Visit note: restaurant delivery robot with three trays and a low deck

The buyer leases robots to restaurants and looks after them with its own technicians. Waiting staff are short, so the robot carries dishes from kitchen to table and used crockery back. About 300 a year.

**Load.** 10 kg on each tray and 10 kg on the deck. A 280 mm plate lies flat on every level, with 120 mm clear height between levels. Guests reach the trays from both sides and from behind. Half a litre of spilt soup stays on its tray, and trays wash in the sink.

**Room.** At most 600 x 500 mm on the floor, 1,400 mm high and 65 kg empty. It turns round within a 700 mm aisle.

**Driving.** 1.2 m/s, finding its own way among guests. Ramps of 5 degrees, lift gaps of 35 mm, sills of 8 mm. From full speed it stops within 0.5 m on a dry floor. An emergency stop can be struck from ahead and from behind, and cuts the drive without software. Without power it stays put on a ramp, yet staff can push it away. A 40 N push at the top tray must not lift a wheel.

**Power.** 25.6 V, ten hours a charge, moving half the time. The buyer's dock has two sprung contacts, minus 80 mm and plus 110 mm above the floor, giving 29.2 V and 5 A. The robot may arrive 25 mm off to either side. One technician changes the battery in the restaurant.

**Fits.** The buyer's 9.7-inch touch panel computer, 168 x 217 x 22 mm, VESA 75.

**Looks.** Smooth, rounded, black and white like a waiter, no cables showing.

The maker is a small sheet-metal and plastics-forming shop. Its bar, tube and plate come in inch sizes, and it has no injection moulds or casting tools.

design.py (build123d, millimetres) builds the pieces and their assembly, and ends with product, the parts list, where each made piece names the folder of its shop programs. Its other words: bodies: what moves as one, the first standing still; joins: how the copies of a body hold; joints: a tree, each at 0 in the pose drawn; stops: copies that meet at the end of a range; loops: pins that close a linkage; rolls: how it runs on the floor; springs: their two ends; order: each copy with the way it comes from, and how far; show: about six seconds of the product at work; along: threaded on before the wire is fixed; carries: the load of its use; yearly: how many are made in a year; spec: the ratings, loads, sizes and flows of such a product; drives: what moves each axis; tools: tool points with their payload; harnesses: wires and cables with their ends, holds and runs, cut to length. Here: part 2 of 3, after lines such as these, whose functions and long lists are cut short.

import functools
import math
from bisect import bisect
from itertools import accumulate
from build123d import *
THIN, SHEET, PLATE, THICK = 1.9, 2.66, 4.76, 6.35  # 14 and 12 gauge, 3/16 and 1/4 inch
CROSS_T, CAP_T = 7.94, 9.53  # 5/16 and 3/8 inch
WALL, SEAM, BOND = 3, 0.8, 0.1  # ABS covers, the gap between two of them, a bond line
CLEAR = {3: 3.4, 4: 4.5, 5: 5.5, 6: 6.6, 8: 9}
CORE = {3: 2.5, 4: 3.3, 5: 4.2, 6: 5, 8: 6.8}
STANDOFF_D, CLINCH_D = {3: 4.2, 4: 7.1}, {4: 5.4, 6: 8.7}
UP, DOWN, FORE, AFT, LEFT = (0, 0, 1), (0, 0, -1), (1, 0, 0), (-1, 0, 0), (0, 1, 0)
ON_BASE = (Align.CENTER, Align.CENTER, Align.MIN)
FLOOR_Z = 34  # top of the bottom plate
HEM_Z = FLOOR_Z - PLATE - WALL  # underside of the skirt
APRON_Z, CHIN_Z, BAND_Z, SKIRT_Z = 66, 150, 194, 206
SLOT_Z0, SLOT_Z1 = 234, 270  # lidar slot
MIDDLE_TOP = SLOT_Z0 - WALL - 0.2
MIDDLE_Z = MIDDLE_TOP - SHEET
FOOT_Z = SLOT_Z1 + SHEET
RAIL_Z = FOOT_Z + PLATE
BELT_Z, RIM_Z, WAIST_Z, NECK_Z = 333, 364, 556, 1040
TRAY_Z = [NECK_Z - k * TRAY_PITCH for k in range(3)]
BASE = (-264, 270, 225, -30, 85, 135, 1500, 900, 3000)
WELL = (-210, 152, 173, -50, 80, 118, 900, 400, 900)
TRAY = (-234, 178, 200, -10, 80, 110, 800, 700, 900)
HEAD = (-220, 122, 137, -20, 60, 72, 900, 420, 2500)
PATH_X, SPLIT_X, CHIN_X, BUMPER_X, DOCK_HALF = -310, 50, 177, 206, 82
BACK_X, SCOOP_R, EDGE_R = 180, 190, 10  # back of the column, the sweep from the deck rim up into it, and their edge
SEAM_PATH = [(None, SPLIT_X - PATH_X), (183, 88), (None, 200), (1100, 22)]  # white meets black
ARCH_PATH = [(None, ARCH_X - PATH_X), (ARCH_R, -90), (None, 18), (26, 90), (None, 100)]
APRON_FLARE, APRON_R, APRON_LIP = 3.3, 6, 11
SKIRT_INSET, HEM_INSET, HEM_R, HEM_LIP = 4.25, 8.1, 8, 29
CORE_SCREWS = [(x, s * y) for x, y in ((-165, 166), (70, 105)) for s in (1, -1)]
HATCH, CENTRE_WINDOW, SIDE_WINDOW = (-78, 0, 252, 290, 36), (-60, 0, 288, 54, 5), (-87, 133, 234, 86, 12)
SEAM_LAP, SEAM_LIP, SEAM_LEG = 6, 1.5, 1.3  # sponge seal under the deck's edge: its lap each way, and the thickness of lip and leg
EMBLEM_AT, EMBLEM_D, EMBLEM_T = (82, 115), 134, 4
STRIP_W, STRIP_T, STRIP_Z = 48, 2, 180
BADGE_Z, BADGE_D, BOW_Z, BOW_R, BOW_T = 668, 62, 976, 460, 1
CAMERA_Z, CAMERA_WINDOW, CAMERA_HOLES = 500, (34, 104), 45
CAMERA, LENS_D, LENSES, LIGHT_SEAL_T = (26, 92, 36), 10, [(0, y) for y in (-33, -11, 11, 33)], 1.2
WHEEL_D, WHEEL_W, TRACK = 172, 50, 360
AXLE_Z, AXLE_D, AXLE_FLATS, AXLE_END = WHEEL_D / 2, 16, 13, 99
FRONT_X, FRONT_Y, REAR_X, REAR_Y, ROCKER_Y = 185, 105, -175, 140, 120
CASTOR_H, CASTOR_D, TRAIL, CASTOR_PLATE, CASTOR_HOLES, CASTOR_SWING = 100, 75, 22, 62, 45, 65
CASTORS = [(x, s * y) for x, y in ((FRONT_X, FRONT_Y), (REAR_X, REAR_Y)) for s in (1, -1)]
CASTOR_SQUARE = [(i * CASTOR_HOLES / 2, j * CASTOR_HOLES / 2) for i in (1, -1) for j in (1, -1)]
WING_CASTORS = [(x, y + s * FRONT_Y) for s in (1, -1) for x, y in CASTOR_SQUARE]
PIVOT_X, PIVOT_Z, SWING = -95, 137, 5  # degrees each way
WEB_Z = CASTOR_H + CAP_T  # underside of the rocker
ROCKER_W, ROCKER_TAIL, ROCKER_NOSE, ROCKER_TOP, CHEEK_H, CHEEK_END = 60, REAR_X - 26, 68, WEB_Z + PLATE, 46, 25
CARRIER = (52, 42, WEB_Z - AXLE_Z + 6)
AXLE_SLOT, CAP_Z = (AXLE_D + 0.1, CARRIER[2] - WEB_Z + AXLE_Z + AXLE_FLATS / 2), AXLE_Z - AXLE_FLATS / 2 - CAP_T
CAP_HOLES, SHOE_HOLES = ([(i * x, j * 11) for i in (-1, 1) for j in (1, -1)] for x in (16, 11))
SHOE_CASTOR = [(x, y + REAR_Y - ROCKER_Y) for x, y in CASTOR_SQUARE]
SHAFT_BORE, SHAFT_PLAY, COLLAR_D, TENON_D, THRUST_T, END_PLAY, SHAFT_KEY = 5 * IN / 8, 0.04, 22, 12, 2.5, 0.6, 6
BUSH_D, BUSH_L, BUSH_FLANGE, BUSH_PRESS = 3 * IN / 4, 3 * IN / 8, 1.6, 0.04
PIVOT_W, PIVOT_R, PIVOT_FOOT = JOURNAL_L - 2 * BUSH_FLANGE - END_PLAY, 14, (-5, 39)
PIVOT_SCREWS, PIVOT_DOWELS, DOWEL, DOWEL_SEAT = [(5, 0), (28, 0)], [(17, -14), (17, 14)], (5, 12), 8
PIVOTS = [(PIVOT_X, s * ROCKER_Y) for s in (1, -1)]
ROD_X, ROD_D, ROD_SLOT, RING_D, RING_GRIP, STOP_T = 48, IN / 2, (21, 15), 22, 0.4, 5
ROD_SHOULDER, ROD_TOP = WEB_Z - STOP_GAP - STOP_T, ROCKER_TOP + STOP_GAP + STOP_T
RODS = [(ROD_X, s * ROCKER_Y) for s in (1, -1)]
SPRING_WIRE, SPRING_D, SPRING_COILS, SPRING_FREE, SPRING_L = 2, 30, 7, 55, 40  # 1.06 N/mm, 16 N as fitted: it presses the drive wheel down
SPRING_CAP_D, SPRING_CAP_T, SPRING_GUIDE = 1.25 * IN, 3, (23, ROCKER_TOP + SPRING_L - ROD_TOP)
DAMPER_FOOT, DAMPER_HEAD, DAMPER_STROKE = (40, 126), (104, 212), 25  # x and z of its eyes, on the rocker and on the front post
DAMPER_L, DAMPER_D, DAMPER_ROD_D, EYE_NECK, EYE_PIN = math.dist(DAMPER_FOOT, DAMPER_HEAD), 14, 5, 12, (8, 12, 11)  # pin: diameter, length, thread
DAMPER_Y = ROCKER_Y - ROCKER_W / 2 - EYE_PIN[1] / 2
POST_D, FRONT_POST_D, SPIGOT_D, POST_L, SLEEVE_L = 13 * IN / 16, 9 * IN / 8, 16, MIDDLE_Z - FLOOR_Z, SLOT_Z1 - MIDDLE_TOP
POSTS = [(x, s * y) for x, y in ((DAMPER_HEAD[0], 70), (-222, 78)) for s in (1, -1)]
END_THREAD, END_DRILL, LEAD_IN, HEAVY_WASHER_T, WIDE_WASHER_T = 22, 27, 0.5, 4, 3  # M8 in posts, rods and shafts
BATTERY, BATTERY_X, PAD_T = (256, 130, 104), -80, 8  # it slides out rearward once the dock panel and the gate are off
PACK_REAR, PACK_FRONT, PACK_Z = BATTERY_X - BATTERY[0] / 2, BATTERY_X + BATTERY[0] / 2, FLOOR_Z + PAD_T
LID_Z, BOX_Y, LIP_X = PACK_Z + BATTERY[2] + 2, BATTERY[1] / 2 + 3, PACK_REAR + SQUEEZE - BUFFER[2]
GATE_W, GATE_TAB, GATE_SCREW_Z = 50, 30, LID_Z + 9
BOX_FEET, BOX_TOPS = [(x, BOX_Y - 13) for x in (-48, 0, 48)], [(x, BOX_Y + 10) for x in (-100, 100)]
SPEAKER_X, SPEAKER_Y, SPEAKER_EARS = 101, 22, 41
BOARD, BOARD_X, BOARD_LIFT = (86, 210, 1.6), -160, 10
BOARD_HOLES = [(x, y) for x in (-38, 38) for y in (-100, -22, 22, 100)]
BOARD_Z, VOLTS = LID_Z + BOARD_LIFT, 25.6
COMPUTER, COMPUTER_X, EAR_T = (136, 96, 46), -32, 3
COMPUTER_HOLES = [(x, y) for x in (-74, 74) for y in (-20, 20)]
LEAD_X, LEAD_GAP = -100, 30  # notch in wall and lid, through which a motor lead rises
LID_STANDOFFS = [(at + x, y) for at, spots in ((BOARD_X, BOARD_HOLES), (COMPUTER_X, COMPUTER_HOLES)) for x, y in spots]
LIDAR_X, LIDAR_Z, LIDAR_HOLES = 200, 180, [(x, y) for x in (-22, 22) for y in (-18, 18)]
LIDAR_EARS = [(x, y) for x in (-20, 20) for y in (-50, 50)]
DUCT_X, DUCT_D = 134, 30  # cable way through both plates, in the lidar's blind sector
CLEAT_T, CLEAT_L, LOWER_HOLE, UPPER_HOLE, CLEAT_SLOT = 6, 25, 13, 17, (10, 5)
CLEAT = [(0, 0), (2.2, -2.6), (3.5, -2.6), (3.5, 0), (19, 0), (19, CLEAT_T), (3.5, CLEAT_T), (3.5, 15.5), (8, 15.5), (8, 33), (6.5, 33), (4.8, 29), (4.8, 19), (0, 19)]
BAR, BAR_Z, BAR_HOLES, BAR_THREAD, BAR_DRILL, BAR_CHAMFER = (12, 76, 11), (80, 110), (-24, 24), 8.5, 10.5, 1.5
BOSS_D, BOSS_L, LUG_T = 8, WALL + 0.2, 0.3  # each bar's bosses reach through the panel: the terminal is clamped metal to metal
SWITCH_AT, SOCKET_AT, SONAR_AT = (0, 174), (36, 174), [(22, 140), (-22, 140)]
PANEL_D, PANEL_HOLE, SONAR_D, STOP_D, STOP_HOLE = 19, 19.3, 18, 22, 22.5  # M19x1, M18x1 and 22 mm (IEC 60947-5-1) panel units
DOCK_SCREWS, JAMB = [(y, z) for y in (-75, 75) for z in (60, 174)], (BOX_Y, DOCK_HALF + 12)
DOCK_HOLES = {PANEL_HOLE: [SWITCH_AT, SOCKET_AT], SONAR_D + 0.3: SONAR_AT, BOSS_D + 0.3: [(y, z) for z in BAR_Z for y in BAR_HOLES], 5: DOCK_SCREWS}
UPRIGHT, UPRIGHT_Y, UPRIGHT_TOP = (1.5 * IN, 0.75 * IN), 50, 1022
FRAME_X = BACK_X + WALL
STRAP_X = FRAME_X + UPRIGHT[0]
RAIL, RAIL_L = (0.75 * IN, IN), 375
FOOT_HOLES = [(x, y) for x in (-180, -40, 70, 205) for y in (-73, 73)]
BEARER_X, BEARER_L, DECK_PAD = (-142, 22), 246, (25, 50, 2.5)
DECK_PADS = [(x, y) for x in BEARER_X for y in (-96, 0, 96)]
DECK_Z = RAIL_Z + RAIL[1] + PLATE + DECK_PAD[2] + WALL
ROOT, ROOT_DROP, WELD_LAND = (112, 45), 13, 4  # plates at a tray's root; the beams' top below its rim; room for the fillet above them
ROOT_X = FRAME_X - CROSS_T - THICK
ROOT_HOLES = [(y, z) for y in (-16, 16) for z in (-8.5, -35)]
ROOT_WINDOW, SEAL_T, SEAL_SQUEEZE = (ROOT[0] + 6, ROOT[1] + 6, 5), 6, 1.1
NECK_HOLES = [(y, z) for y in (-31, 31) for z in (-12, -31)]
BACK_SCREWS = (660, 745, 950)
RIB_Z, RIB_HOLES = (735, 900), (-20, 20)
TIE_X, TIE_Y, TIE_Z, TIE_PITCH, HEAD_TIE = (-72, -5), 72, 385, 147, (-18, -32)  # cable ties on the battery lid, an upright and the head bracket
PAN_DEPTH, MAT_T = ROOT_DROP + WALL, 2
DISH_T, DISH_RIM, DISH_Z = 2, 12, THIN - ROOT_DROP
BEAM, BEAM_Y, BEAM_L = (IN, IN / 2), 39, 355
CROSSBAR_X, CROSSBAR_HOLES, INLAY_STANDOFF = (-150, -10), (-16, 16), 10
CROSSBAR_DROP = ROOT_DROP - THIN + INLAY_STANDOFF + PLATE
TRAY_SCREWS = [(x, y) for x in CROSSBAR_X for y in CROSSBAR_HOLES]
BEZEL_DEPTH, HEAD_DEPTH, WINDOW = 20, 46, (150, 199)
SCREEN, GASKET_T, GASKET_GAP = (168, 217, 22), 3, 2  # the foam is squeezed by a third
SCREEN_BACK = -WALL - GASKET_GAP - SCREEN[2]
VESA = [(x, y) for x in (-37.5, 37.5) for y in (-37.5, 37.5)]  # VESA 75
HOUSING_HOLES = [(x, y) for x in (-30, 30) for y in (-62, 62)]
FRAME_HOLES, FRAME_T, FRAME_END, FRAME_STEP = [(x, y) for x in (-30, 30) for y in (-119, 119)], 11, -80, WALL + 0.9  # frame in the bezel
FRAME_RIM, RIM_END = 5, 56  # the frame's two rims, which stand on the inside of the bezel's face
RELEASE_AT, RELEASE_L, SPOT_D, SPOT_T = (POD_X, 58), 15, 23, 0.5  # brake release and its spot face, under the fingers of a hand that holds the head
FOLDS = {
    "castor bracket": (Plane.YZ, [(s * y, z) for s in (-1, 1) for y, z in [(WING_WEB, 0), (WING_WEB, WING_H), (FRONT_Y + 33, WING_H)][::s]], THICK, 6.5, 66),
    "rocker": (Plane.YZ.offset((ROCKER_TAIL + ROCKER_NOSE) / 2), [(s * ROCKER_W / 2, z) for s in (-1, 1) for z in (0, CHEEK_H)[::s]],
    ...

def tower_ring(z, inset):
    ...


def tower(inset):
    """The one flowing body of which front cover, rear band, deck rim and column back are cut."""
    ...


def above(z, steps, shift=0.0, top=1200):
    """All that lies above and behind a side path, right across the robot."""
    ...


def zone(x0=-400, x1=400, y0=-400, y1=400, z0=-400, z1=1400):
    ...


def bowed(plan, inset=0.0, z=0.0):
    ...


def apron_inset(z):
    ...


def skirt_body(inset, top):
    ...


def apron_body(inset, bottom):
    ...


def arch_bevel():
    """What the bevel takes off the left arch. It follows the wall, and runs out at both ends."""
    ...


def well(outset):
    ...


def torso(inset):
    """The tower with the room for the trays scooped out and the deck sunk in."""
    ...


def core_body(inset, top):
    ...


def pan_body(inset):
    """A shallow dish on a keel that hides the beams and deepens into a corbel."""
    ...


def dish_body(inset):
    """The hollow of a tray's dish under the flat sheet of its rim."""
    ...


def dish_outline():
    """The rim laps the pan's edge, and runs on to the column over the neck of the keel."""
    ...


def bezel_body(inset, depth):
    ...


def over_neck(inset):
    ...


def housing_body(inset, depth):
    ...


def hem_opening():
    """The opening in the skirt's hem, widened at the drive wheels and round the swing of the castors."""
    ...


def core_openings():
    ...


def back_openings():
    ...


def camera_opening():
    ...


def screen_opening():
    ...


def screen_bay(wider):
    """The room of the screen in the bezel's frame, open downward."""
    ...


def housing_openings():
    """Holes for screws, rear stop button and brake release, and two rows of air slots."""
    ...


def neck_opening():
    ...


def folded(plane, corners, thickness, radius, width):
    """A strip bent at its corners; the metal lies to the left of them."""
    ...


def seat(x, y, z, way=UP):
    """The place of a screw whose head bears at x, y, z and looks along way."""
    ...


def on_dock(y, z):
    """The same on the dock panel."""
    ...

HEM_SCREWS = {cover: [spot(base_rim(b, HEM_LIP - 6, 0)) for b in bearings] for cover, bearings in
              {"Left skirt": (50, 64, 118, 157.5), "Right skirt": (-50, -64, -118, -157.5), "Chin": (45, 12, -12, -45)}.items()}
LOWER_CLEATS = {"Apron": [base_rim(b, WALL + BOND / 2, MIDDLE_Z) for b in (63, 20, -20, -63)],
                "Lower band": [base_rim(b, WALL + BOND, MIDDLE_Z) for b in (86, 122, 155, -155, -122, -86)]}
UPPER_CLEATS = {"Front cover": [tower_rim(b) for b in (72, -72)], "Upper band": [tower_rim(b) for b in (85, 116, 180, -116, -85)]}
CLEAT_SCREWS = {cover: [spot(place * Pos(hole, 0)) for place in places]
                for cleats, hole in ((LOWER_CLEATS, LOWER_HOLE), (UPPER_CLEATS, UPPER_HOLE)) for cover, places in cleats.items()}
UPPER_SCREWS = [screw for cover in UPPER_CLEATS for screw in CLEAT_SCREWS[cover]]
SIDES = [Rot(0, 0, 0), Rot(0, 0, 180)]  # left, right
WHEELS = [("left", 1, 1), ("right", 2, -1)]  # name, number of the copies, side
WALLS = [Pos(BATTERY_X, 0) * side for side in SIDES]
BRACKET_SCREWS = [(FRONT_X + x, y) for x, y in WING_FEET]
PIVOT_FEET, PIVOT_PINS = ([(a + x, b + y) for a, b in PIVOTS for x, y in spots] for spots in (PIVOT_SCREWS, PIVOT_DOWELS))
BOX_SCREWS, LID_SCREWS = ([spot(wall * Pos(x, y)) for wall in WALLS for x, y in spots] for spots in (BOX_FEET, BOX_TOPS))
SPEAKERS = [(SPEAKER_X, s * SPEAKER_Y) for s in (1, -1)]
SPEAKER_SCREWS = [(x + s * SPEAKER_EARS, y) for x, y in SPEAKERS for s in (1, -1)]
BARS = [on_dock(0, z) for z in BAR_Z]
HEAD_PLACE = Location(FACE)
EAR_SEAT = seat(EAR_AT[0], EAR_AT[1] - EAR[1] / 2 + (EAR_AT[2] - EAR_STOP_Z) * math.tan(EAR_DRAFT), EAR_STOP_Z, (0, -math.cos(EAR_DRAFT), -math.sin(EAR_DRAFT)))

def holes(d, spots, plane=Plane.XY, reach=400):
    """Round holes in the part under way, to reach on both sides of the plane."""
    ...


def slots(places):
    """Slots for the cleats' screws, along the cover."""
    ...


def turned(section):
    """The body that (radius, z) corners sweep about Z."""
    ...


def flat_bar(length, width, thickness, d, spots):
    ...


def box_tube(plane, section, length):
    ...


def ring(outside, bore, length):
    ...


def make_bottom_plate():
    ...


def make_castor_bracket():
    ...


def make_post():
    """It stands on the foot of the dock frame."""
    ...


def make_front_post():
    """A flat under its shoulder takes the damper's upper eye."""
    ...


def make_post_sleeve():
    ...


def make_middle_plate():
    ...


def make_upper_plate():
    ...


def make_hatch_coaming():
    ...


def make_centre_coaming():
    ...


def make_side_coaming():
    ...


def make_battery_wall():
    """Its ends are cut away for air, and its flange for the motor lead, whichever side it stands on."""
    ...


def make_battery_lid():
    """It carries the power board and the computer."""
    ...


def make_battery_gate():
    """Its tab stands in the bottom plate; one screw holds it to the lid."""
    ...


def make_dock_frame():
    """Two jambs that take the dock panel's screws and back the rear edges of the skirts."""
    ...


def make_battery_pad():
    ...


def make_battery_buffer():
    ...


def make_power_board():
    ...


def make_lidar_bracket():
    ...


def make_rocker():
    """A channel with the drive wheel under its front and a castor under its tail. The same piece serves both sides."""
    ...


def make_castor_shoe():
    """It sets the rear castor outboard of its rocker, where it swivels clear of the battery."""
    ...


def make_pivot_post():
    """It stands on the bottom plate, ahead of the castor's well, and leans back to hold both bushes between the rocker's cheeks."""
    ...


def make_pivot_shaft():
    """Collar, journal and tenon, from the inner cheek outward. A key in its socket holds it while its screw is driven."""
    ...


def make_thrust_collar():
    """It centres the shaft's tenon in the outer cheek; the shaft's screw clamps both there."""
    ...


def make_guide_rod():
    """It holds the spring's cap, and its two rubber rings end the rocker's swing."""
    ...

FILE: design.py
def make_spring_cap():
    """The spring's upper seat; its guide carries the upper stop ring."""
    bore, (guide, length) = CLEAR[8] / 2, SPRING_GUIDE
    return turned([(bore, 0), (guide / 2 - LEAD_IN, 0), (guide / 2, LEAD_IN), (guide / 2, length), (SPRING_CAP_D / 2, length),
                   (SPRING_CAP_D / 2, length + SPRING_CAP_T), (bore, length + SPRING_CAP_T)])


def make_stop_ring():
    return ring(RING_D, ROD_D - RING_GRIP, STOP_T)


def make_wheel_carrier():
    """The axle lies on one flat in the slot; the cap bears on the other."""
    with BuildPart() as part:
        with BuildSketch():
            RectangleRounded(*CARRIER[:2], 6)
        extrude(amount=-CARRIER[2])
        Box(AXLE_SLOT[0], 2 * CARRIER[1], 2 * AXLE_SLOT[1], mode=Mode.SUBTRACT)
        holes(CLEAR[6], CAP_HOLES)
    return part.part


def make_axle_cap():
    """It stands clear of the carrier, so that its screws, at 3.5 Nm, clamp the axle."""
    return flat_bar(*CARRIER[:2], CAP_T, CLEAR[6], CAP_HOLES)


def make_spring():
    return ring(SPRING_D, SPRING_D - 2 * SPRING_WIRE, SPRING_L)


# ==== Column frame and tray frames

def make_foot_plate():
    with BuildPart() as part:
        with BuildSketch():
            with Locations((16, 0)):
                RectangleRounded(432, 166, 10)
            with Locations((-25, 0)):
                RectangleRounded(390, 66, 12, mode=Mode.SUBTRACT)
        extrude(amount=PLATE)
        holes(CLEAR[6], FOOT_HOLES)
        holes(15, POSTS[:2])  # round the heads of the posts' screws
    return part.part


def make_foot_rail():
    return box_tube(Plane.YZ, RAIL, -RAIL_L)


def make_upright():
    with BuildPart() as part:
        add(box_tube(Plane.XY, UPRIGHT, UPRIGHT_TOP - RAIL_Z))
        holes(CORE[4], [(0, z - RAIL_Z) for z in BACK_SCREWS], Plane.YZ.offset(-UPRIGHT[0] / 2), reach=5)
    return part.part


def make_gusset():
    with BuildPart() as part:
        with BuildSketch() as outline:
            Polygon((-70, 5), (32, 5), (32, 110), (2, 110), (-16, 21), (-70, 21), align=None)
            fillet(outline.vertices(), 4)
        extrude(amount=SHEET)
    return part.part


def root_blank(thickness, land=0):
    with BuildPart() as part:
        with BuildSketch(), Locations((0, (land - ROOT[1]) / 2)):
            RectangleRounded(ROOT[0], ROOT[1] + land, 2)
        extrude(amount=thickness)
    return part.part


def make_root_seal():
    """Foam that closes a window of the column back round its cross plate."""
    with BuildPart() as part:
        with BuildSketch(), Locations((0, -ROOT[1] / 2)):
            RectangleRounded(*ROOT_WINDOW)
            offset(amount=SEAL_SQUEEZE)
            RectangleRounded(*ROOT, 2, mode=Mode.SUBTRACT)
        extrude(amount=SEAL_T)
    return part.part


def make_cross_plate():
    with BuildPart() as part:
        add(root_blank(CROSS_T))
        holes(6, ROOT_HOLES)
        holes(5, NECK_HOLES)
    return part.part


def make_root_plate():
    with BuildPart() as part:
        add(root_blank(THICK, WELD_LAND))
        holes(CLEAR[6], ROOT_HOLES)
    return part.part


def make_rib_strap():
    return flat_bar(2 * UPRIGHT_Y + 6, 24, SHEET, CLEAR[4], [(y, 0) for y in RIB_HOLES])


def make_camera_strap():
    return flat_bar(2 * UPRIGHT_Y + 6, 64, SHEET, CLEAR[3], [(0, s * CAMERA_HOLES / 2) for s in (1, -1)])


def make_camera_spacer():
    """It brings the camera's face up to the sensor strip, and leads its heat into the frame."""
    return flat_bar(CAMERA[0], 64, CAP_T, CLEAR[3], [(0, s * CAMERA_HOLES / 2) for s in (1, -1)])


def make_light_seal():
    """Black foam between camera and sensor strip: it keeps the projector's light out of the lenses."""
    with BuildPart() as part:
        with BuildSketch():
            RectangleRounded(*CAMERA[:2], 8)
        extrude(amount=LIGHT_SEAL_T)
        holes(LENS_D + 4, LENSES)
    return part.part


def make_deck_bearer():
    with BuildPart() as part:
        with BuildSketch():
            RectangleRounded(DECK_PAD[0] + 1, BEARER_L, 3)
        extrude(amount=PLATE)
    return part.part


def make_tray_beam():
    return box_tube(Plane.YZ, BEAM, -BEAM_L)


def make_tray_crossbar():
    with BuildPart() as part:
        Box(24, 2 * BEAM_Y - BEAM[0], PLATE, align=ON_BASE)
        holes(5, [(0, y) for y in CROSSBAR_HOLES])
    return part.part


def make_head_bracket():
    face = Plane(Pos(-FRAME_X, 0, -NECK_Z) * HEAD_PLACE).offset(SCREEN_BACK)
    with BuildPart() as part:
        add(folded(*FOLDS["head bracket"]))
        with BuildSketch(face):
            with Locations((-147, 93), (-147, -93)):
                RectangleRounded(200, 110, 10)
            with Locations((0, 122), (0, -122)):
                RectangleRounded(42, 100, 10)
        extrude(amount=60, both=True, mode=Mode.SUBTRACT)
        holes(CLEAR[4], VESA, face, reach=6)
        holes(5, FRAME_HOLES, face, reach=6)
        holes(STANDOFF_D[4], HOUSING_HOLES, face, reach=6)
        holes(40, [(0, 0)], face, reach=6)
        holes(CLEAR[5], [(y, z - ROOT_DROP) for y, z in NECK_HOLES], Plane.YZ, reach=6)
    return part.part


# ==== Covers

def skirt(top, **bounds):
    with BuildPart() as part:
        add(skirt_body(0, top))
        add(skirt_body(WALL, top + 1), mode=Mode.SUBTRACT)
        extrude(hem_opening(), amount=FLOOR_Z, dir=UP, mode=Mode.SUBTRACT)
        add(zone(**bounds), mode=Mode.INTERSECT)
    return part.part


def make_left_skirt():
    with BuildPart() as part:
        add(skirt(SKIRT_Z, x1=CHIN_X - SEAM, y0=DOCK_HALF + SEAM))
        holes(5, HEM_SCREWS["Left skirt"])
    return part.part


def make_right_skirt():
    with BuildPart() as part:
        add(make_left_skirt())
        mirror(about=Plane.XZ, mode=Mode.REPLACE)
    return part.part


def make_chin():
    with BuildPart() as part:
        add(skirt(CHIN_Z, x0=CHIN_X))
        holes(5, HEM_SCREWS["Chin"])
    return part.part


def make_dock_panel():
    """The service door: behind it lie the battery, its plug and the fuses. X runs up it."""
    with BuildPart() as part:
        with BuildSketch(), Locations(((HEM_Z + BAND_Z) / 2, 0)):
            RectangleRounded(BAND_Z - HEM_Z - 2 * SEAM, 2 * DOCK_HALF, 2)
        extrude(amount=-WALL)
        for d, spots in DOCK_HOLES.items():
            holes(d, [(z, y) for y, z in spots])
    return part.part


def apron(bottom, **bounds):
    with BuildPart() as part:
        add(apron_body(0, bottom))
        add(apron_body(WALL, bottom - 1), mode=Mode.SUBTRACT)
        extrude(bowed(BASE, APRON_LIP), amount=SLOT_Z1, dir=UP, mode=Mode.SUBTRACT)
        add(zone(**bounds), mode=Mode.INTERSECT)
    return part.part


def make_apron():
    """The white lower front, arched over both emblems."""
    with BuildPart() as part:
        add(apron(APRON_Z - 5, x0=SPLIT_X))  # the seam to the band
        add(above(BAND_Z, ARCH_PATH), mode=Mode.INTERSECT)
        add([arch_bevel(), arch_bevel().mirror(Plane.XZ)], mode=Mode.SUBTRACT)
    return part.part


def make_lower_band():
    return apron(BAND_Z, x1=SPLIT_X - SEAM)


def make_slot_core():
    with BuildPart() as part:
        add(core_body(0, SLEEVE_L - 0.5))
        add(core_body(WALL, SLEEVE_L), mode=Mode.SUBTRACT)
        extrude(core_openings(), amount=2 * WALL, mode=Mode.SUBTRACT)
        holes(5, CORE_SCREWS)
    return part.part


def make_front_cover():
    with BuildPart() as part:
        add(zone(x0=SPLIT_X, y0=-280, y1=280, z0=SLOT_Z1, z1=NECK_Z))  # the seam to the band
        add(above(BELT_Z, SEAM_PATH), mode=Mode.SUBTRACT)
        extrude(camera_opening(), amount=400, mode=Mode.SUBTRACT)
        add(tower(0), mode=Mode.INTERSECT)
        add(tower(WALL), mode=Mode.SUBTRACT)
    return part.part


def make_upper_band():
    with BuildPart() as part:
        add(tower(0))
        add(zone(x1=SPLIT_X - SEAM, z0=SLOT_Z1, z1=BELT_Z), mode=Mode.INTERSECT)
        add(tower(WALL), mode=Mode.SUBTRACT)
    return part.part


def make_deck():
    """Its well has no hole, and keeps what is spilt. It is the lid of the electronics bay."""
    with BuildPart() as part:
        add(above(BELT_Z, SEAM_PATH, SEAM))
        add(well(10))
        add(zone(z1=WAIST_Z), mode=Mode.INTERSECT)  # the seam to the column back
        add(torso(0), mode=Mode.INTERSECT)
        add(torso(WALL), mode=Mode.SUBTRACT)
    return part.part


def make_column_back():
    with BuildPart() as part:
        add(above(BELT_Z, SEAM_PATH, SEAM))
        add(zone(z0=WAIST_Z + SEAM, z1=NECK_Z), mode=Mode.INTERSECT)
        extrude(back_openings(), amount=BACK_X + 10, mode=Mode.SUBTRACT)
        add(torso(0), mode=Mode.INTERSECT)
        add(torso(WALL), mode=Mode.SUBTRACT)
    return part.part


def make_head_bezel():
    with BuildPart() as part:
        add(bezel_body(0, BEZEL_DEPTH))
        add(bezel_body(WALL, BEZEL_DEPTH + 1), mode=Mode.SUBTRACT)
        add(over_neck(0), mode=Mode.INTERSECT)
        extrude(screen_opening(), amount=-10, mode=Mode.SUBTRACT)
    return part.part


def make_bezel_frame():
    """Bonded into the bezel, it fits round the screen, takes four screws from the head bracket, and laps the seam inside the housing.

    Its rims, faced to height, stop on the bezel's face and so set the gasket's gap.
    """
    with BuildPart() as part:
        extrude(Pos(0, 0, SCREEN_BACK) * screen_bay(FRAME_RIM), amount=-SCREEN_BACK - WALL)
        add(zone(x1=RIM_END), mode=Mode.INTERSECT)
        extrude(bowed(HEAD, FRAME_STEP, SCREEN_BACK), amount=-SCREEN_BACK - BEZEL_DEPTH, dir=UP)
        extrude(bowed(HEAD, WALL + 0.35, -BEZEL_DEPTH), amount=SCREEN_BACK + FRAME_T + BEZEL_DEPTH, dir=UP)
        add(zone(x0=FRAME_END), mode=Mode.INTERSECT)
        extrude(screen_bay(0), amount=SCREEN_BACK, mode=Mode.SUBTRACT)
        holes(5, FRAME_HOLES, Plane.XY.offset(SCREEN_BACK), reach=FRAME_T)
    return part.part


def make_head_housing():
    with BuildPart() as part:
        add(housing_body(0, BEZEL_DEPTH + SEAM))
        add(housing_body(WALL, BEZEL_DEPTH), mode=Mode.SUBTRACT)
        extrude(housing_openings(), amount=-80, mode=Mode.SUBTRACT)
        extrude(neck_opening(), amount=-80, mode=Mode.SUBTRACT)
        holes(STOP_HOLE, [(0, 0)], Plane(EAR_SEAT), reach=WALL + 1)
        holes(SPOT_D, [RELEASE_AT], Plane.XY.offset(-HEAD_DEPTH), reach=SPOT_T)
    return part.part


def make_screen_gasket():
    with BuildPart() as part:
        with BuildSketch():
            RectangleRounded(WINDOW[0] + 16, WINDOW[1] + 16, 14)
            RectangleRounded(WINDOW[0] + 2, WINDOW[1] + 2, 5, mode=Mode.SUBTRACT)
        extrude(amount=GASKET_T)
    return part.part


def make_lower_cleat():
    """A length of profile that is bonded under a cover's lip and screwed to the middle plate. The skirt's edge slides up between cover and tongue."""
    with BuildPart() as part:
        with BuildSketch(Plane.XZ):
            Polygon(*CLEAT, align=None)
        extrude(amount=CLEAT_L / 2, both=True)
        holes(4, [(LOWER_HOLE, 0)])
    return part.part


def make_upper_cleat():
    """An angle, bent to the lean of the tower's foot, that is bonded to a cover and screwed to the upper plate."""
    with BuildPart() as part:
        add(folded(*FOLDS["upper cleat"]))
        extrude(slots([Pos(UPPER_HOLE, 0)]), amount=SHEET, mode=Mode.SUBTRACT)
    return part.part


def cover_rib(z):
    """A block that is bonded into the front cover and takes two inserts."""
    with BuildPart() as part:
        Box(60, 60, 20, align=(Align.MIN, Align.CENTER, Align.CENTER))
        add(Pos(-STRAP_X - SHEET - BOND, 0, -z) * tower(WALL), mode=Mode.INTERSECT)
        holes(5, [(y, 0) for y in RIB_HOLES], Plane.YZ, reach=10)
    return part.part


def make_waist_rib():
    return cover_rib(RIB_Z[0])


def make_chest_rib():
    return cover_rib(RIB_Z[1])


# ==== Trays and trim

def make_tray_pan():
    with BuildPart() as part:
        add(pan_body(0))
        add(zone(x1=BACK_X - 0.5, z1=-DISH_T - 0.4), mode=Mode.INTERSECT)
        add(pan_body(WALL), mode=Mode.SUBTRACT)
        holes(5, TRAY_SCREWS)
    return part.part


def make_tray_inlay():
    """The grid on which the dish lies."""
    with BuildPart() as part:
        with BuildSketch():
            add(bowed(TRAY, 15))
            with Locations((-32, 112), (-32, -112)), GridLocations(58, 0, 5, 1):
                RectangleRounded(40, 92, 12, mode=Mode.SUBTRACT)
            with Locations((-80, 0), (70, 0)):
                RectangleRounded(104, 40, 12, mode=Mode.SUBTRACT)
        extrude(amount=THIN)
        holes(STANDOFF_D[4], TRAY_SCREWS)
    return part.part


def make_tray_dish():
    """The tray's top, in one piece without a hole: it holds over a litre, and lifts out for washing."""
    with BuildPart() as part:
        add(dish_body(0))
        add(dish_body(DISH_T), mode=Mode.SUBTRACT)
        extrude(dish_outline(), amount=20, both=True, mode=Mode.INTERSECT)
    return part.part


def make_tray_mat():
    with BuildPart() as part:
        extrude(bowed(TRAY, DISH_RIM + 9), amount=MAT_T, dir=UP)
    return part.part


def make_deck_mat():
    with BuildPart() as part:
        extrude(bowed(WELL, 16), amount=MAT_T, dir=UP)
    return part.part


def make_emblem():
    """A three-spoked wheel."""
    with BuildPart() as part:
        Cylinder(EMBLEM_D / 2, EMBLEM_T, align=ON_BASE)
        with BuildSketch(mode=Mode.PRIVATE) as window:
            with BuildLine():
                ThreePointArc((36, -38), (52, 0), (36, 38))
                ThreePointArc((36, 38), (22, 0), (36, -38))
            make_face()
            fillet(window.vertices(), 2)
        with BuildSketch(), PolarLocations(0, 3, start_angle=38):
            add(window.sketch)
        extrude(amount=EMBLEM_T, mode=Mode.SUBTRACT)
    return part.part


def make_sensor_strip():
    with BuildPart() as part:
        with BuildSketch() as outline:
            Rectangle(STRIP_W, BADGE_Z - SLOT_Z1, align=(Align.CENTER, Align.MIN))
            with Locations((0, BADGE_Z - SLOT_Z1)):
                Circle(BADGE_D / 2 + 0.5, mode=Mode.SUBTRACT)
            fillet(outline.vertices().group_by(Axis.Y)[-1], 0.5)
        extrude(amount=STRIP_T)
    return part.part


def make_apron_strip():
    with BuildPart() as part:
        with BuildSketch() as outline:
            Rectangle(STRIP_W, SLOT_Z0 - APRON_R - STRIP_Z, align=(Align.CENTER, Align.MIN))
            fillet(outline.vertices().group_by(Axis.Y)[0], 20)
        extrude(amount=STRIP_T)
    return part.part


def make_badge():
    with BuildPart() as part:
        Cylinder(BADGE_D / 2, EMBLEM_T, align=ON_BASE)
    return part.part


def bow_outline():
    with BuildSketch() as outline:
        Polygon((70, -26), (70, 26), (17, 5), (-17, 5), (-70, 26), (-70, -26), (-17, -5), (17, -5), align=None)
        fillet([v for v in outline.vertices() if abs(v.X) > 60], 3)
        RectangleRounded(28, 20, 4)
    return outline.sketch


def make_bow_tie():
    """Bent to the curve of the chest."""  # its tips are pressed down onto the cover as it is stuck on
    with BuildPart() as part:
        with BuildSketch(Plane.YZ), Locations((0, -BOW_R)):
            Circle(BOW_R + BOW_T)
            Circle(BOW_R, mode=Mode.SUBTRACT)
        extrude(amount=100, both=True)
        extrude(bow_outline(), amount=10, both=True, mode=Mode.INTERSECT)
    return part.part


# ==== Bought units, by their outsides

def make_hub_stator():
    """Axle, windings, encoder, spring brake and servo driver. Z is the axle, and points outboard."""
    end, shoulder = AXLE_END - TRACK / 2, ROCKER_Y + CARRIER[1] / 2 + 1.5 - TRACK / 2
    with BuildPart() as part:
        add(turned([(0, end), (AXLE_D / 2, end), (AXLE_D / 2, shoulder), (10, shoulder), (10, -14), (56, -14), (56, 14), (10, 14), (10, 20), (0, 20)]))
        with Locations(*[(0, s * (AXLE_FLATS / 2 + 5), end) for s in (1, -1)]):
            Box(20, 10, shoulder - end, align=ON_BASE, mode=Mode.SUBTRACT)
    return part.part


def make_hub_rotor():
    with BuildPart() as part:
        add(turned([(10.05, -24), (24, -24), (28, -21), (70, -21), (70, 21), (28, 21), (24, 24), (0, 24), (0, 20.5), (10.05, 20.5),
                    (10.05, 14.1), (21, 14.1), (21, 17), (57, 17), (57, -17), (21, -17), (21, -14.1), (10.05, -14.1)]))
        with PolarLocations(63, 6):
            Cylinder(3.5, 45)
    return part.part


def make_tyre():
    with BuildPart() as part:
        Cylinder(WHEEL_D / 2, WHEEL_W)
        fillet(part.edges().filter_by(GeomType.CIRCLE), 10)
        Hole(70)
        with Locations((0, 0, -8), (0, 0, 6)):
            add(Solid.make_cylinder(90, 2) - Solid.make_cylinder(WHEEL_D / 2 - 2, 2), mode=Mode.SUBTRACT)
    return part.part


def make_castor_plate():
    with BuildPart() as part:
        with BuildSketch(Plane.XY.offset(CASTOR_H)):
            RectangleRounded(CASTOR_PLATE, CASTOR_PLATE, 6)
        extrude(amount=-2.5)
        add(Pos(0, 0, CASTOR_H) * turned([(0, -15), (10, -15), (10, -13), (6, -13), (6, 0), (0, 0)]))
        holes(CLEAR[6], CASTOR_SQUARE)
    return part.part


def make_castor_fork():
    with BuildPart() as part:
        with BuildSketch(Plane.XZ) as cheek:
            Polygon((-TRAIL - 9, CASTOR_D / 2 - 9), (-TRAIL + 7, CASTOR_D / 2 - 9), (16, CASTOR_H - 24), (16, CASTOR_H - 10), (-16, CASTOR_H - 10), align=None)
            fillet(cheek.vertices().group_by(Axis.Y)[0], 5)
        extrude(amount=15.5, both=True)
        Box(100, 26, 200, mode=Mode.SUBTRACT)
        add(Pos(0, 0, CASTOR_H) * turned([(6.05, -12.95), (23, -12.95), (23, -6), (20, -2.55), (6.05, -2.55)]))
        with Locations((-TRAIL, 0, CASTOR_D / 2)):
            Cylinder(4, 33, rotation=(90, 0, 0))
    return part.part


def make_castor_wheel():
    with BuildPart() as part:
        Cylinder(CASTOR_D / 2, 23)
        fillet(part.edges().filter_by(GeomType.CIRCLE), 5)
        Cylinder(11, 25.8)
        Hole(4.05)
    return part.part


def damper_end(section):
    """A bushed eye about Y, with a turned body along Z."""
    with BuildPart() as part:
        Cylinder(DAMPER_D / 2, EYE_PIN[1] - 0.4, rotation=(90, 0, 0))
        add(turned([(0, 0), (4, 0), (4, EYE_NECK), *section]))
        holes(EYE_PIN[0] + 0.1, [(0, 0)], Plane.XZ)
    return part.part


def make_damper_body():
    mouth, bore = DAMPER_L - EYE_NECK - DAMPER_STROKE / 2, DAMPER_ROD_D / 2 + 0.05
    return damper_end([(4, EYE_NECK + 14), (DAMPER_D / 2, EYE_NECK + 18), (DAMPER_D / 2, mouth), (bore, mouth), (bore, mouth - 45), (0, mouth - 45)])


def make_damper_rod():
    tip = EYE_NECK + DAMPER_STROKE + 18
    return damper_end([(DAMPER_ROD_D / 2, EYE_NECK), (DAMPER_ROD_D / 2, tip), (0, tip)])


def make_shoulder_screw():
    d, length, thread = EYE_PIN
    with BuildPart() as part:
        add(turned([(0, -thread), (2.4, -thread), (3, 0.6 - thread), (3, 0), (d / 2, 0), (d / 2, length), (6.5, length), (6.5, length + 5.5), (0, length + 5.5)]))
        with BuildSketch(Plane.XY.offset(length + 5.5)):
            RegularPolygon(2, 6, major_radius=False)
        extrude(amount=-3.3, mode=Mode.SUBTRACT)
    return part.part


# Sockets: place along the face, width, height, depth. The computer's lie in its front and its left face; the battery's, with their height, in its rear.
PORT_Z, RJ45, USB_A, USB_C = 22, (11.9, 6.9, 14), (12.5, 5.1, 13), (8.4, 2.6, 7)
COMPUTER_PORTS = {"supply": (LEFT, 0, 8, 5, 7), "serial": (LEFT, -45, 11, 7, 6), "left speaker": (FORE, 38, 7, 5, 5),
                  "lan": (FORE, -20, *RJ45), "camera": (FORE, 0, *USB_A), "lidar": (FORE, 20, *USB_A), "right speaker": (FORE, -38, 7, 5, 5)}
SCREEN_PORTS = {"lan": (14, *RJ45), "supply": (-14, 8, 5, 7)}
PACK_PORTS = {"power": (-50, 72, 14.2, 7, 7), "gauge": (-40, 112, 11, 7, 6)}


def computer_port(port):
    way, along, *_ = COMPUTER_PORTS[port]
    return Plane((COMPUTER[0] / 2, along, PORT_Z), LEFT, FORE) if way == FORE else Plane((along, COMPUTER[1] / 2, PORT_Z), FORE, LEFT)


def make_battery():
    with BuildPart() as part:
        Box(*BATTERY, align=ON_BASE)
        fillet(part.edges(), 5)
        for y, z, width, height, depth in PACK_PORTS.values():
            with Locations((-BATTERY[0] / 2, y, z - PACK_Z)):
                Box(2 * depth, width, height, mode=Mode.SUBTRACT)
    return part.part

def make_computer():
    with BuildPart() as part:
        with BuildSketch():
            RectangleRounded(COMPUTER[0] + 24, 56, 4)
        extrude(amount=EAR_T)
        Box(*COMPUTER, align=ON_BASE)
        with Locations((0, 0, COMPUTER[2])), GridLocations(0, 8, 1, 11):
            Box(COMPUTER[0], 5, 18, mode=Mode.SUBTRACT)
        for port, (_, _, width, height, depth) in COMPUTER_PORTS.items():
            with Locations(computer_port(port)):
                Box(width, height, 2 * depth, mode=Mode.SUBTRACT)
        holes(CLEAR[3], COMPUTER_HOLES)
    return part.part


def make_lidar():
    with BuildPart() as part:
        with BuildSketch():
            RectangleRounded(60, 60, 6)
        extrude(amount=46)
        add(turned([(0, 46), (28, 46), (28, 58), (25, 84), (0, 84)]))
        holes(3, LIDAR_HOLES, reach=7)
        Box(*USB_C, align=ON_BASE, mode=Mode.SUBTRACT)
    return part.part


def make_depth_camera():
    with BuildPart() as part:
        with BuildSketch():
            RectangleRounded(*CAMERA[:2], 8)
        extrude(amount=CAMERA[2])
        holes(LENS_D, LENSES, Plane.XY.offset(CAMERA[2]), reach=1)
        holes(3, [(0, s * CAMERA_HOLES / 2) for s in (1, -1)], reach=7)
        with Locations((0, -CAMERA[1] / 2, 14)):
            Box(USB_C[1], 2 * USB_C[2], USB_C[0], mode=Mode.SUBTRACT)
    return part.part


def make_touch_screen():
    with BuildPart() as part:
        with BuildSketch():
            RectangleRounded(*SCREEN[:2], 12)
        extrude(amount=SCREEN[2])
        holes(4, VESA, reach=7)
        for y, width, height, depth in SCREEN_PORTS.values():
            with Locations((-SCREEN[0] / 2, y, SCREEN[2] / 2)):
                Box(2 * depth, width, height, mode=Mode.SUBTRACT)
    return part.part


def make_speaker():
    with BuildPart() as part:
        with BuildSketch():
            SlotCenterToCenter(2 * SPEAKER_EARS, 12)
        extrude(amount=EAR_T)
        Box(70, 30, 17, align=ON_BASE)
        with BuildSketch():
            SlotOverall(44, 22)
        extrude(amount=2, mode=Mode.SUBTRACT)
        holes(CLEAR[4], [(SPEAKER_EARS, 0), (-SPEAKER_EARS, 0)])
    return part.part


def make_bumper():
    """The foremost piece of the robot: it feels what lidar and camera miss at a crawl."""
    low, high = HEM_Z + HEM_R, APRON_Z - 3
    with BuildPart() as part:
        extrude(bowed(BASE, -8, low), amount=high - low, dir=UP)
        fillet(part.edges().filter_by(GeomType.CIRCLE), 7)
        add(skirt_body(-BOND, CHIN_Z), mode=Mode.SUBTRACT)
        add(zone(x0=BUMPER_X), mode=Mode.INTERSECT)
    return part.part


def make_deck_seal():
    """A T section: its leg is squeezed between the upper band and the deck, and its lip laps the seam from inside."""
    def belt(heights, inset):
        return Solid.make_loft([tower_ring(z, inset) for z in heights], ruled=True)

    with BuildPart() as part:
        for heights, outside, inside in (((BELT_Z - SEAM_LAP, BELT_Z + SEAM_LAP), WALL, WALL + SEAM_LIP), ((BELT_Z, BELT_Z + SEAM_LEG), 0.5, WALL + SEAM_LIP / 2)):
            add(belt(heights, outside) - belt((heights[0] - 1, heights[1] + 1), inside))
        add(zone(x1=SPLIT_X - SEAM), mode=Mode.INTERSECT)
    return part.part


def make_stop_button():
    with BuildPart() as part:
        add(turned([(0, -27), (STOP_D / 2, -27), (STOP_D / 2, 0), (14, 0), (14, 4), (8, 4), (8, 10), (16, 10), (16, 20), (0, 20)]))
        fillet(part.edges().sort_by(Axis.Z)[-1], 6)
    return part.part


def push_switch(length, button):
    return turned([(0, -length), (PANEL_D / 2, -length), (PANEL_D / 2, 0), (11, 0), (10, 2), (8, 2), (8, 1), (7, 1), (7, button), (0, button)])


def make_power_switch():
    return push_switch(22, 2.5)


def make_release_switch():
    """Its button lies below its rim, so that a load on the tray can't press it."""
    return push_switch(RELEASE_L, 1.5)


def make_charge_socket():
    return turned([(0, -22), (PANEL_D / 2, -22), (PANEL_D / 2, 0), (11, 0), (11, 2), (9, 2), (9, 6), (7.5, 6), (7.5, -6), (0, -6)])


def make_sonar():
    return turned([(0, -22), (SONAR_D / 2, -22), (SONAR_D / 2, 0), (11.5, 0), (10.5, 2), (7.5, 2), (7.5, 1.5), (0, 1.5)])


def make_panel_nut(d):
    with BuildPart() as part:
        with BuildSketch():
            RegularPolygon(d / 2 + 2, 6, major_radius=False)
        extrude(amount=-3)
        Hole(d / 2)
    return part.part


def make_clinch_nut(size, body, height):
    bore, shank = size / 2, CLINCH_D[size] / 2
    return turned([(bore, -0.9), (shank, -0.9), (shank, 0), (body / 2, 0), (body / 2, height), (bore, height)])


def make_grommet():
    r = DUCT_D / 2
    return turned([(r - 3, -1), (r - 2, -2), (r, -2), (r + 1, -0.5), (r + 1, 0), (r, 0), (r, SHEET), (r + 4, SHEET), (r + 4, SHEET + 2), (r - 2, SHEET + 2), (r - 3, SHEET + 1)])


def make_deck_pad():
    with BuildPart() as part:
        Box(*DECK_PAD, align=ON_BASE)
    return part.part


def make_pivot_bush():
    bore, r = SHAFT_BORE / 2 + 0.02, (BUSH_D + BUSH_PRESS) / 2
    end = BUSH_FLANGE - BUSH_L
    return turned([(bore, end), (r - LEAD_IN, end), (r, end + LEAD_IN), (r, 0), (IN / 2, 0), (IN / 2, BUSH_FLANGE), (bore + LEAD_IN, BUSH_FLANGE), (bore, BUSH_FLANGE - LEAD_IN)])


def make_dowel():
    with BuildPart() as part:
        Cylinder(DOWEL[0] / 2, DOWEL[1], align=ON_BASE)
        chamfer(part.edges().filter_by(GeomType.CIRCLE), LEAD_IN)
    return part.part


def make_tie_mount():
    with BuildPart() as part:
        Box(19, 19, 1.5, align=ON_BASE)
        Box(10, 7, 5, align=ON_BASE)
        with Locations((0, 0, 1.5)):
            Box(5, 7, 2, align=ON_BASE, mode=Mode.SUBTRACT)
    return part.part


def make_screw(name):
    standard, size = name.split()
    d, length = map(float, size.lstrip("M").split("x"))
    shank = [(0, -length), (0.4 * d, -length), (d / 2, 0.1 * d - length)]
    if standard == "ISO4762":
        height, key, section = d, 5, [*shank, (d / 2, 0), (5, 0), (5, 0.9 * d), (4.5, d)]
    elif standard == "TAPPING":
        height, key, section = 3.5, 2.5, [(0, -length), (0.4, -length), (d / 2, 0.8 * d - length), (d / 2, 0), (4, 0), (4, 2), (2.6, 3.5)]
    else:
        r, key = {3: (2.85, 2), 4: (3.8, 2.5), 5: (4.75, 3), 6: (5.25, 4), 8: (7, 5)}[d]
        height = 0.55 * d
        section = [*shank, (d / 2, 0), (r, 0), (r, 0.15 * height), (0.9 * r, 0.4 * height), (0.5 * r, height)]
    with BuildPart() as part:
        add(turned([*section, (0, height)]))
        with BuildSketch(Plane.XY.offset(height)):
            RegularPolygon(key / 2, 6, major_radius=False)
        extrude(amount=-0.35 * d, mode=Mode.SUBTRACT)
    return part.part


# ==== Fasteners and other small parts: for each piece, its places by the job that they do

TRAY_PLACES = {f"tray {k + 1}": Pos(0, 0, z) for k, z in enumerate(TRAY_Z)}
ACROSS = Location(Plane.YZ)  # a flat piece that stands across the robot
# The machine screws have a locking patch.
SCREW_NAMES = {"Screw M3x6": "ISO7380 M3x6", "Screw M3x8": "ISO7380 M3x8", "Screw M3x16": "ISO7380 M3x16", "Screw M4x6": "ISO7380 M4x6",
               "Screw M4x8": "ISO7380 M4x8", "Screw M4x10": "ISO7380 M4x10", "Screw M4x16": "ISO7380 M4x16", "Screw M5x12": "ISO7380 M5x12",
               "Screw M6x10": "ISO7380 M6x10", "Screw M6x12": "ISO7380 M6x12", "Screw M6x14": "ISO4762 M6x14", "Screw M6x45": "ISO4762 M6x45",
               "Screw M8x20": "ISO7380 M8x20", "Screw M8x40": "ISO7380 M8x40", "Tapping screw": "TAPPING 4.2x9.5"}
FEET = {"front post": POSTS[:2], "post": POSTS[2:], "rod": RODS}
SHAFT_ENDS = {side: seat(PIVOT_X, s * (ROCKER_Y + ROCKER_W / 2), PIVOT_Z, (0, s, 0)) for side, _, s in WHEELS}
SHOES = [Pos(REAR_X, 0, CASTOR_H) * side * Pos(0, ROCKER_Y) for side in SIDES]
SMALL = {
    "Screw M3x6": {"board": [seat(BOARD_X + x, y, BOARD_Z + BOARD[2]) for x, y in BOARD_HOLES]},
    "Screw M3x8": {"lidar": [seat(LIDAR_X + x, y, LIDAR_Z - SHEET, DOWN) for x, y in LIDAR_HOLES],
                   "computer": [seat(COMPUTER_X + x, y, BOARD_Z + EAR_T) for x, y in COMPUTER_HOLES]},
    "Screw M3x16": {"camera": [seat(STRAP_X, 0, CAMERA_Z + s * CAMERA_HOLES / 2, AFT) for s in (1, -1)]},
    "Screw M4x6": {"battery walls": [seat(x, y, FLOOR_Z + THIN) for x, y in BOX_SCREWS]},
    "Screw M4x8": {"battery lid": [seat(x, y, LID_Z + THIN) for x, y in LID_SCREWS],
                   "gate": [seat(LIP_X - SHEET, 0, GATE_SCREW_Z, AFT)],
                   "lidar bracket": [seat(LIDAR_X + x, y, MIDDLE_TOP) for x, y in LIDAR_EARS],
                   "slot core": [seat(x, y, MIDDLE_TOP + WALL) for x, y in CORE_SCREWS],
                   **{cover: [seat(x, y, MIDDLE_TOP) for x, y in CLEAT_SCREWS[cover]] for cover in LOWER_CLEATS},
                   **{cover: [seat(x, y, FOOT_Z + SHEET) for x, y in CLEAT_SCREWS[cover]] for cover in UPPER_CLEATS},
                   "speakers": [seat(x, y, FLOOR_Z + EAR_T) for x, y in SPEAKER_SCREWS],
                   "dock panel": [on_dock(y, z) for y, z in DOCK_SCREWS],
                   "charge bars": [bar * seat(0, y, -BOSS_L - LUG_T - 0.8, DOWN) for bar in BARS for y in BAR_HOLES],
                   **{f"{cover} hem": [seat(x, y, HEM_Z, DOWN) for x, y in spots] for cover, spots in HEM_SCREWS.items()}},
    "Screw M4x10": {"ribs": [seat(STRAP_X, y, z, AFT) for z in RIB_Z for y in RIB_HOLES],
                    "screen": [HEAD_PLACE * seat(x, y, SCREEN_BACK - PLATE, DOWN) for x, y in VESA],
                    "bezel": [HEAD_PLACE * seat(x, y, SCREEN_BACK - PLATE, DOWN) for x, y in FRAME_HOLES],
                    "housing": [HEAD_PLACE * seat(x, y, -HEAD_DEPTH, DOWN) for x, y in HOUSING_HOLES]},
    "Screw M4x16": {f"{tray} pan": [place * seat(x, y, -CROSSBAR_DROP - WALL, DOWN) for x, y in TRAY_SCREWS] for tray, place in TRAY_PLACES.items()},
    "Screw M5x12": {"head bracket": [seat(FRAME_X + PLATE, y, NECK_Z - ROOT_DROP + z, FORE) for y, z in NECK_HOLES]},
    "Screw M6x10": {"front castors": [seat(FRONT_X + x, y, CASTOR_H - 2.5, DOWN) for x, y in WING_CASTORS],
                    "castor bracket": [seat(x, y, FLOOR_Z - PLATE, DOWN) for x, y in BRACKET_SCREWS],
                    **{f"{side} castor": [SHOES[n - 1] * seat(x, y, -2.5, DOWN) for x, y in SHOE_CASTOR] for side, n, _ in WHEELS}},
    "Screw M6x12": {"column": [seat(x, y, RAIL_Z) for x, y in FOOT_HOLES],
                    **{f"{side} shoe": [seat(REAR_X + x, s * ROCKER_Y + y, ROCKER_TOP) for x, y in SHOE_HOLES] for side, _, s in WHEELS}},
    "Screw M6x14": {f"{tray} root": [place * seat(ROOT_X, y, z - ROOT_DROP, AFT) for y, z in ROOT_HOLES] for tray, place in TRAY_PLACES.items()},
    "Screw M6x45": {f"{side} axle": [seat(x, s * ROCKER_Y + y, CAP_Z, DOWN) for x, y in CAP_HOLES] for side, _, s in WHEELS},
    "Screw M8x20": {**{f"{name} feet": [seat(x, y, FLOOR_Z - PLATE - HEAVY_WASHER_T, DOWN) for x, y in spots] for name, spots in FEET.items()},
                    **{f"{side} pivot": [place * Pos(0, 0, WIDE_WASHER_T)] for side, place in SHAFT_ENDS.items()},
                    "pivot feet": [seat(x, y, FLOOR_Z - PLATE, DOWN) for x, y in PIVOT_FEET],
                    "upper plate": [seat(x, y, FOOT_Z) for x, y in POSTS]},
    "Screw M8x40": {"rod heads": [seat(x, y, ROCKER_TOP + SPRING_L + SPRING_CAP_T) for x, y in RODS]},
    "Shoulder screw": {f"{side} damper {eye}": [seat(x, s * (DAMPER_Y - way * EYE_PIN[1] / 2), z, (0, s * way, 0))]
                       for side, _, s in WHEELS for eye, (x, z), way in (("foot", DAMPER_FOOT, -1), ("head", DAMPER_HEAD, 1))},
    "Dowel": {f"{side} dowels": [Pos(PIVOT_X + x, s * ROCKER_Y + y, FLOOR_Z + DOWEL_SEAT - DOWEL[1]) for x, y in PIVOT_DOWELS] for side, _, s in WHEELS},
    "Tapping screw": {"column back": [seat(BACK_X, s * UPRIGHT_Y, z, AFT) for z in BACK_SCREWS for s in (1, -1)]},
    "Washer": {"bar washers": [bar * seat(0, y, -BOSS_L - LUG_T, DOWN) for bar in BARS for y in BAR_HOLES]},
    "Heavy washer": {f"{name} washers": [seat(x, y, FLOOR_Z - PLATE, DOWN) for x, y in spots] for name, spots in FEET.items()},
    "Wide washer": {f"{side} end washer": [place] for side, place in SHAFT_ENDS.items()},
    "Pivot bush": {f"{side} {cheek} bush": [seat(PIVOT_X, s * (ROCKER_Y + way * PIVOT_W / 2), PIVOT_Z, (0, s * way, 0))]
                   for side, _, s in WHEELS for cheek, way in (("inner", -1), ("outer", 1))},
    "Stop ring": {f"{name} rings": [Pos(x, y, z) for x, y in RODS] for name, z in (("lower", ROD_SHOULDER), ("upper", ROD_TOP - STOP_T))},
    "Clinch nut M4": {**{f"wall {k + 1} nuts": [wall * seat(x, y, LID_Z - THIN, DOWN) for x, y in BOX_TOPS] for k, wall in enumerate(WALLS)},
                      "gate nut": [seat(LIP_X + THIN, 0, GATE_SCREW_Z, FORE)],
                      "ear nuts": [seat(LIDAR_X + x, y, MIDDLE_Z - SHEET, DOWN) for x, y in LIDAR_EARS],
                      "core nuts": [seat(x, y, MIDDLE_Z, DOWN) for x, y in CORE_SCREWS],
                      "cleat nuts": [seat(x, y, SLOT_Z1, DOWN) for x, y in UPPER_SCREWS]},
    "Clinch nut M6": {"column nuts": [seat(x, y, SLOT_Z1, DOWN) for x, y in FOOT_HOLES]},
    "Insert": {**{f"rib {k + 1} inserts": [seat(STRAP_X + SHEET, y, z, AFT) for y in RIB_HOLES] for k, z in enumerate(RIB_Z)},
               "frame inserts": [HEAD_PLACE * seat(x, y, SCREEN_BACK, DOWN) for x, y in FRAME_HOLES]},
    "Board standoff": {"board standoffs": [seat(x, y, LID_Z) for x, y in LID_STANDOFFS]},
    "Head standoff": {"head standoffs": [HEAD_PLACE * seat(x, y, SCREEN_BACK, DOWN) for x, y in HOUSING_HOLES]},
    "Tray standoff": {f"{tray} standoffs": [place * seat(x, y, THIN - ROOT_DROP, DOWN) for x, y in TRAY_SCREWS] for tray, place in TRAY_PLACES.items()},
    "Lower cleat": {f"{cover} cleats": [place * Rot(180, 0, 0) for place in places] for cover, places in LOWER_CLEATS.items()},
    "Upper cleat": {f"{cover} cleats": places for cover, places in UPPER_CLEATS.items()},
    "Deck pad": {"deck pads": [Pos(x, y, DECK_Z - WALL - DECK_PAD[2]) for x, y in DECK_PADS]},
    "Tie mount": {job: places for side, _, s in WHEELS for job, places in (
        (f"{side} lid mounts", [Pos(x, s * TIE_Y, LID_Z + THIN) for x in TIE_X]),
        (f"{side} column mounts", [Location(Plane((FRAME_X + UPRIGHT[0] / 2, s * (UPRIGHT_Y - UPRIGHT[1] / 2), TIE_Z + k * TIE_PITCH), UP, (0, -s, 0))) for k in range(5)]),
        (f"{side} mount", [Location(Plane((LEAD_X, s * BOX_Y, 100), UP, (0, s, 0)))]))}
    | {"head mount": [HEAD_PLACE * Location(Plane((*HEAD_TIE, SCREEN_BACK - PLATE), FORE, DOWN))]},
}


def placed(piece, shape=None):
    shape = shape or make_screw(SCREW_NAMES[piece])
    return [place * shape for places in SMALL[piece].values() for place in places]


def copies(job):
    """The names of the small parts that do a job."""
    piece = next(piece for piece, jobs in SMALL.items() if job in jobs)
    jobs = [name for name, places in SMALL[piece].items() for _ in places]
    return [f"{piece}-{k + 1}" for k, name in enumerate(jobs) if name == job]


def each(shape, places):
    return [place * shape for place in places]


if __name__ == "__main__":
    hubs = [side * Pos(0, TRACK / 2, AXLE_Z) * Rot(-90, 0, 0) for side in SIDES]
    trays = list(TRAY_PLACES.values())
    switch, socket, *sonars = (on_dock(*at) for at in (SWITCH_AT, SOCKET_AT, *SONAR_AT))
    behind_panel = Pos(0, 0, -WALL)
    camera = Pos(STRAP_X + SHEET + CAP_T, 0, CAMERA_Z) * ACROSS
    damper_heads, damper_feet = ([Location(Plane((x, s * DAMPER_Y, z), x_dir=(b - z, 0, x - a), z_dir=(a - x, 0, b - z))) for s in (1, -1)]
                                 for (x, z), (a, b) in ((DAMPER_HEAD, DAMPER_FOOT), (DAMPER_FOOT, DAMPER_HEAD)))
    apron_face = Location(Plane((BASE[1] - apron_inset(STRIP_Z) + BOND, 0, STRIP_Z), x_dir=(0, 1, 0), z_dir=(1, 0, apron_inset(1) - apron_inset(0))))
    assembly = Compound(children=[
        Pos(0, 0, FLOOR_Z) * make_bottom_plate(),  # Bottom plate-1
        Pos(FRONT_X, 0, FLOOR_Z) * make_castor_bracket(),  # Castor bracket-1
        *each(make_castor_plate(), [Pos(x, y) for x, y in CASTORS]),  # Castor plate
        *each(make_castor_fork(), [Pos(x, y) for x, y in CASTORS]),  # Castor fork
        *each(make_castor_wheel(), [Pos(x - TRAIL, y, CASTOR_D / 2) * Rot(90, 0, 0) for x, y in CASTORS]),  # Castor wheel
        Pos(0, 0, FLOOR_Z) * make_dock_frame(),  # Dock frame-1
        *each(make_post(), [Pos(x, y, FLOOR_Z) for x, y in POSTS[2:]]),  # Post
        *each(make_front_post(), [Pos(x, y, FLOOR_Z) * side for (x, y), side in zip(POSTS, SIDES)]),  # Front post
        *each(make_post_sleeve(), [Pos(x, y, MIDDLE_TOP) for x, y in POSTS]),  # Post sleeve
        *each(make_pivot_post(), [Pos(x, y, FLOOR_Z) for x, y in PIVOTS]),  # Pivot post
        *each(make_pivot_shaft(), [place * Pos(0, 0, -ROCKER_W) for place in SHAFT_ENDS.values()]),  # Pivot shaft
        *each(make_thrust_collar(), [place * Pos(0, 0, -PLATE) for place in SHAFT_ENDS.values()]),  # Thrust collar
        *each(make_rocker(), [Pos(0, s * ROCKER_Y, WEB_Z) for s in (1, -1)]),  # Rocker
        *each(make_castor_shoe(), SHOES),  # Castor shoe
        *each(make_guide_rod(), [Pos(x, y, FLOOR_Z) for x, y in RODS]),  # Guide rod
        *each(make_spring(), [Pos(x, y, ROCKER_TOP) for x, y in RODS]),  # Spring
        *each(make_spring_cap(), [Pos(x, y, ROD_TOP) for x, y in RODS]),  # Spring cap
        *each(make_damper_body(), damper_heads),  # Damper body
        *each(make_damper_rod(), damper_feet),  # Damper rod
        *each(make_wheel_carrier(), [side * Pos(0, ROCKER_Y, WEB_Z - CARRIER[2]) * Rot(180, 0, 0) for side in SIDES]),  # Wheel carrier
        *each(make_axle_cap(), [side * Pos(0, ROCKER_Y, CAP_Z) for side in SIDES]),  # Axle cap
        *each(make_hub_stator(), hubs),  # Hub stator
        *each(make_hub_rotor(), hubs),  # Hub rotor
        *each(make_tyre(), hubs),  # Tyre
        *each(make_battery_wall(), [Pos(0, 0, FLOOR_Z) * wall for wall in WALLS]),  # Battery wall
        Pos(PACK_FRONT - 98, 0, FLOOR_Z) * make_battery_pad(),  # Battery pad-1
        Pos(BATTERY_X, 0, PACK_Z) * make_battery(),  # Battery-1
        Pos(0, 0, LID_Z) * make_battery_lid(),  # Battery lid-1
        Pos(LIP_X - SHEET, 0, FLOOR_Z) * ACROSS * make_battery_gate(),  # Battery gate-1
        Pos(LIP_X, 0, PACK_Z + BATTERY[2] / 2) * ACROSS * make_battery_buffer(),  # Battery buffer-1
        *each(make_speaker(), [Pos(x, y, FLOOR_Z) for x, y in SPEAKERS]),  # Speaker
        Pos(BOARD_X, 0, BOARD_Z) * make_power_board(),  # Power board-1
        Pos(COMPUTER_X, 0, BOARD_Z) * make_computer(),  # Computer-1
        Pos(0, 0, MIDDLE_Z) * make_middle_plate(),  # Middle plate-1
        Pos(LIDAR_X, 0, LIDAR_Z) * make_lidar_bracket(),  # Lidar bracket-1
        Pos(LIDAR_X, 0, LIDAR_Z) * make_lidar(),  # Lidar-1
        Pos(0, 0, MIDDLE_TOP) * make_slot_core(),  # Slot core-1
        Pos(0, 0, SLOT_Z1) * make_upper_plate(),  # Upper plate-1
        Pos(0, 0, MIDDLE_TOP) * make_hatch_coaming(),  # Hatch coaming-1
        Pos(0, 0, FOOT_Z) * make_centre_coaming(),  # Centre coaming-1
        *each(make_side_coaming(), [Pos(0, s * SIDE_WINDOW[1], FOOT_Z) for s in (1, -1)]),  # Side coaming
        *each(make_grommet(), [Pos(DUCT_X, 0, z) for z in (MIDDLE_Z, SLOT_Z1)]),  # Grommet
        Pos(0, 0, FOOT_Z) * make_foot_plate(),  # Foot plate-1
        *each(make_foot_rail(), [Pos(FRAME_X, s * UPRIGHT_Y, RAIL_Z + RAIL[1] / 2) for s in (1, -1)]),  # Foot rail
        *each(make_upright(), [Pos(FRAME_X + UPRIGHT[0] / 2, s * UPRIGHT_Y, RAIL_Z) for s in (1, -1)]),  # Upright
        *each(make_gusset(), [Pos(FRAME_X, s * (UPRIGHT_Y + UPRIGHT[1] / 2) + SHEET * (s > 0), RAIL_Z) * Rot(90, 0, 0) for s in (1, -1)]),  # Gusset
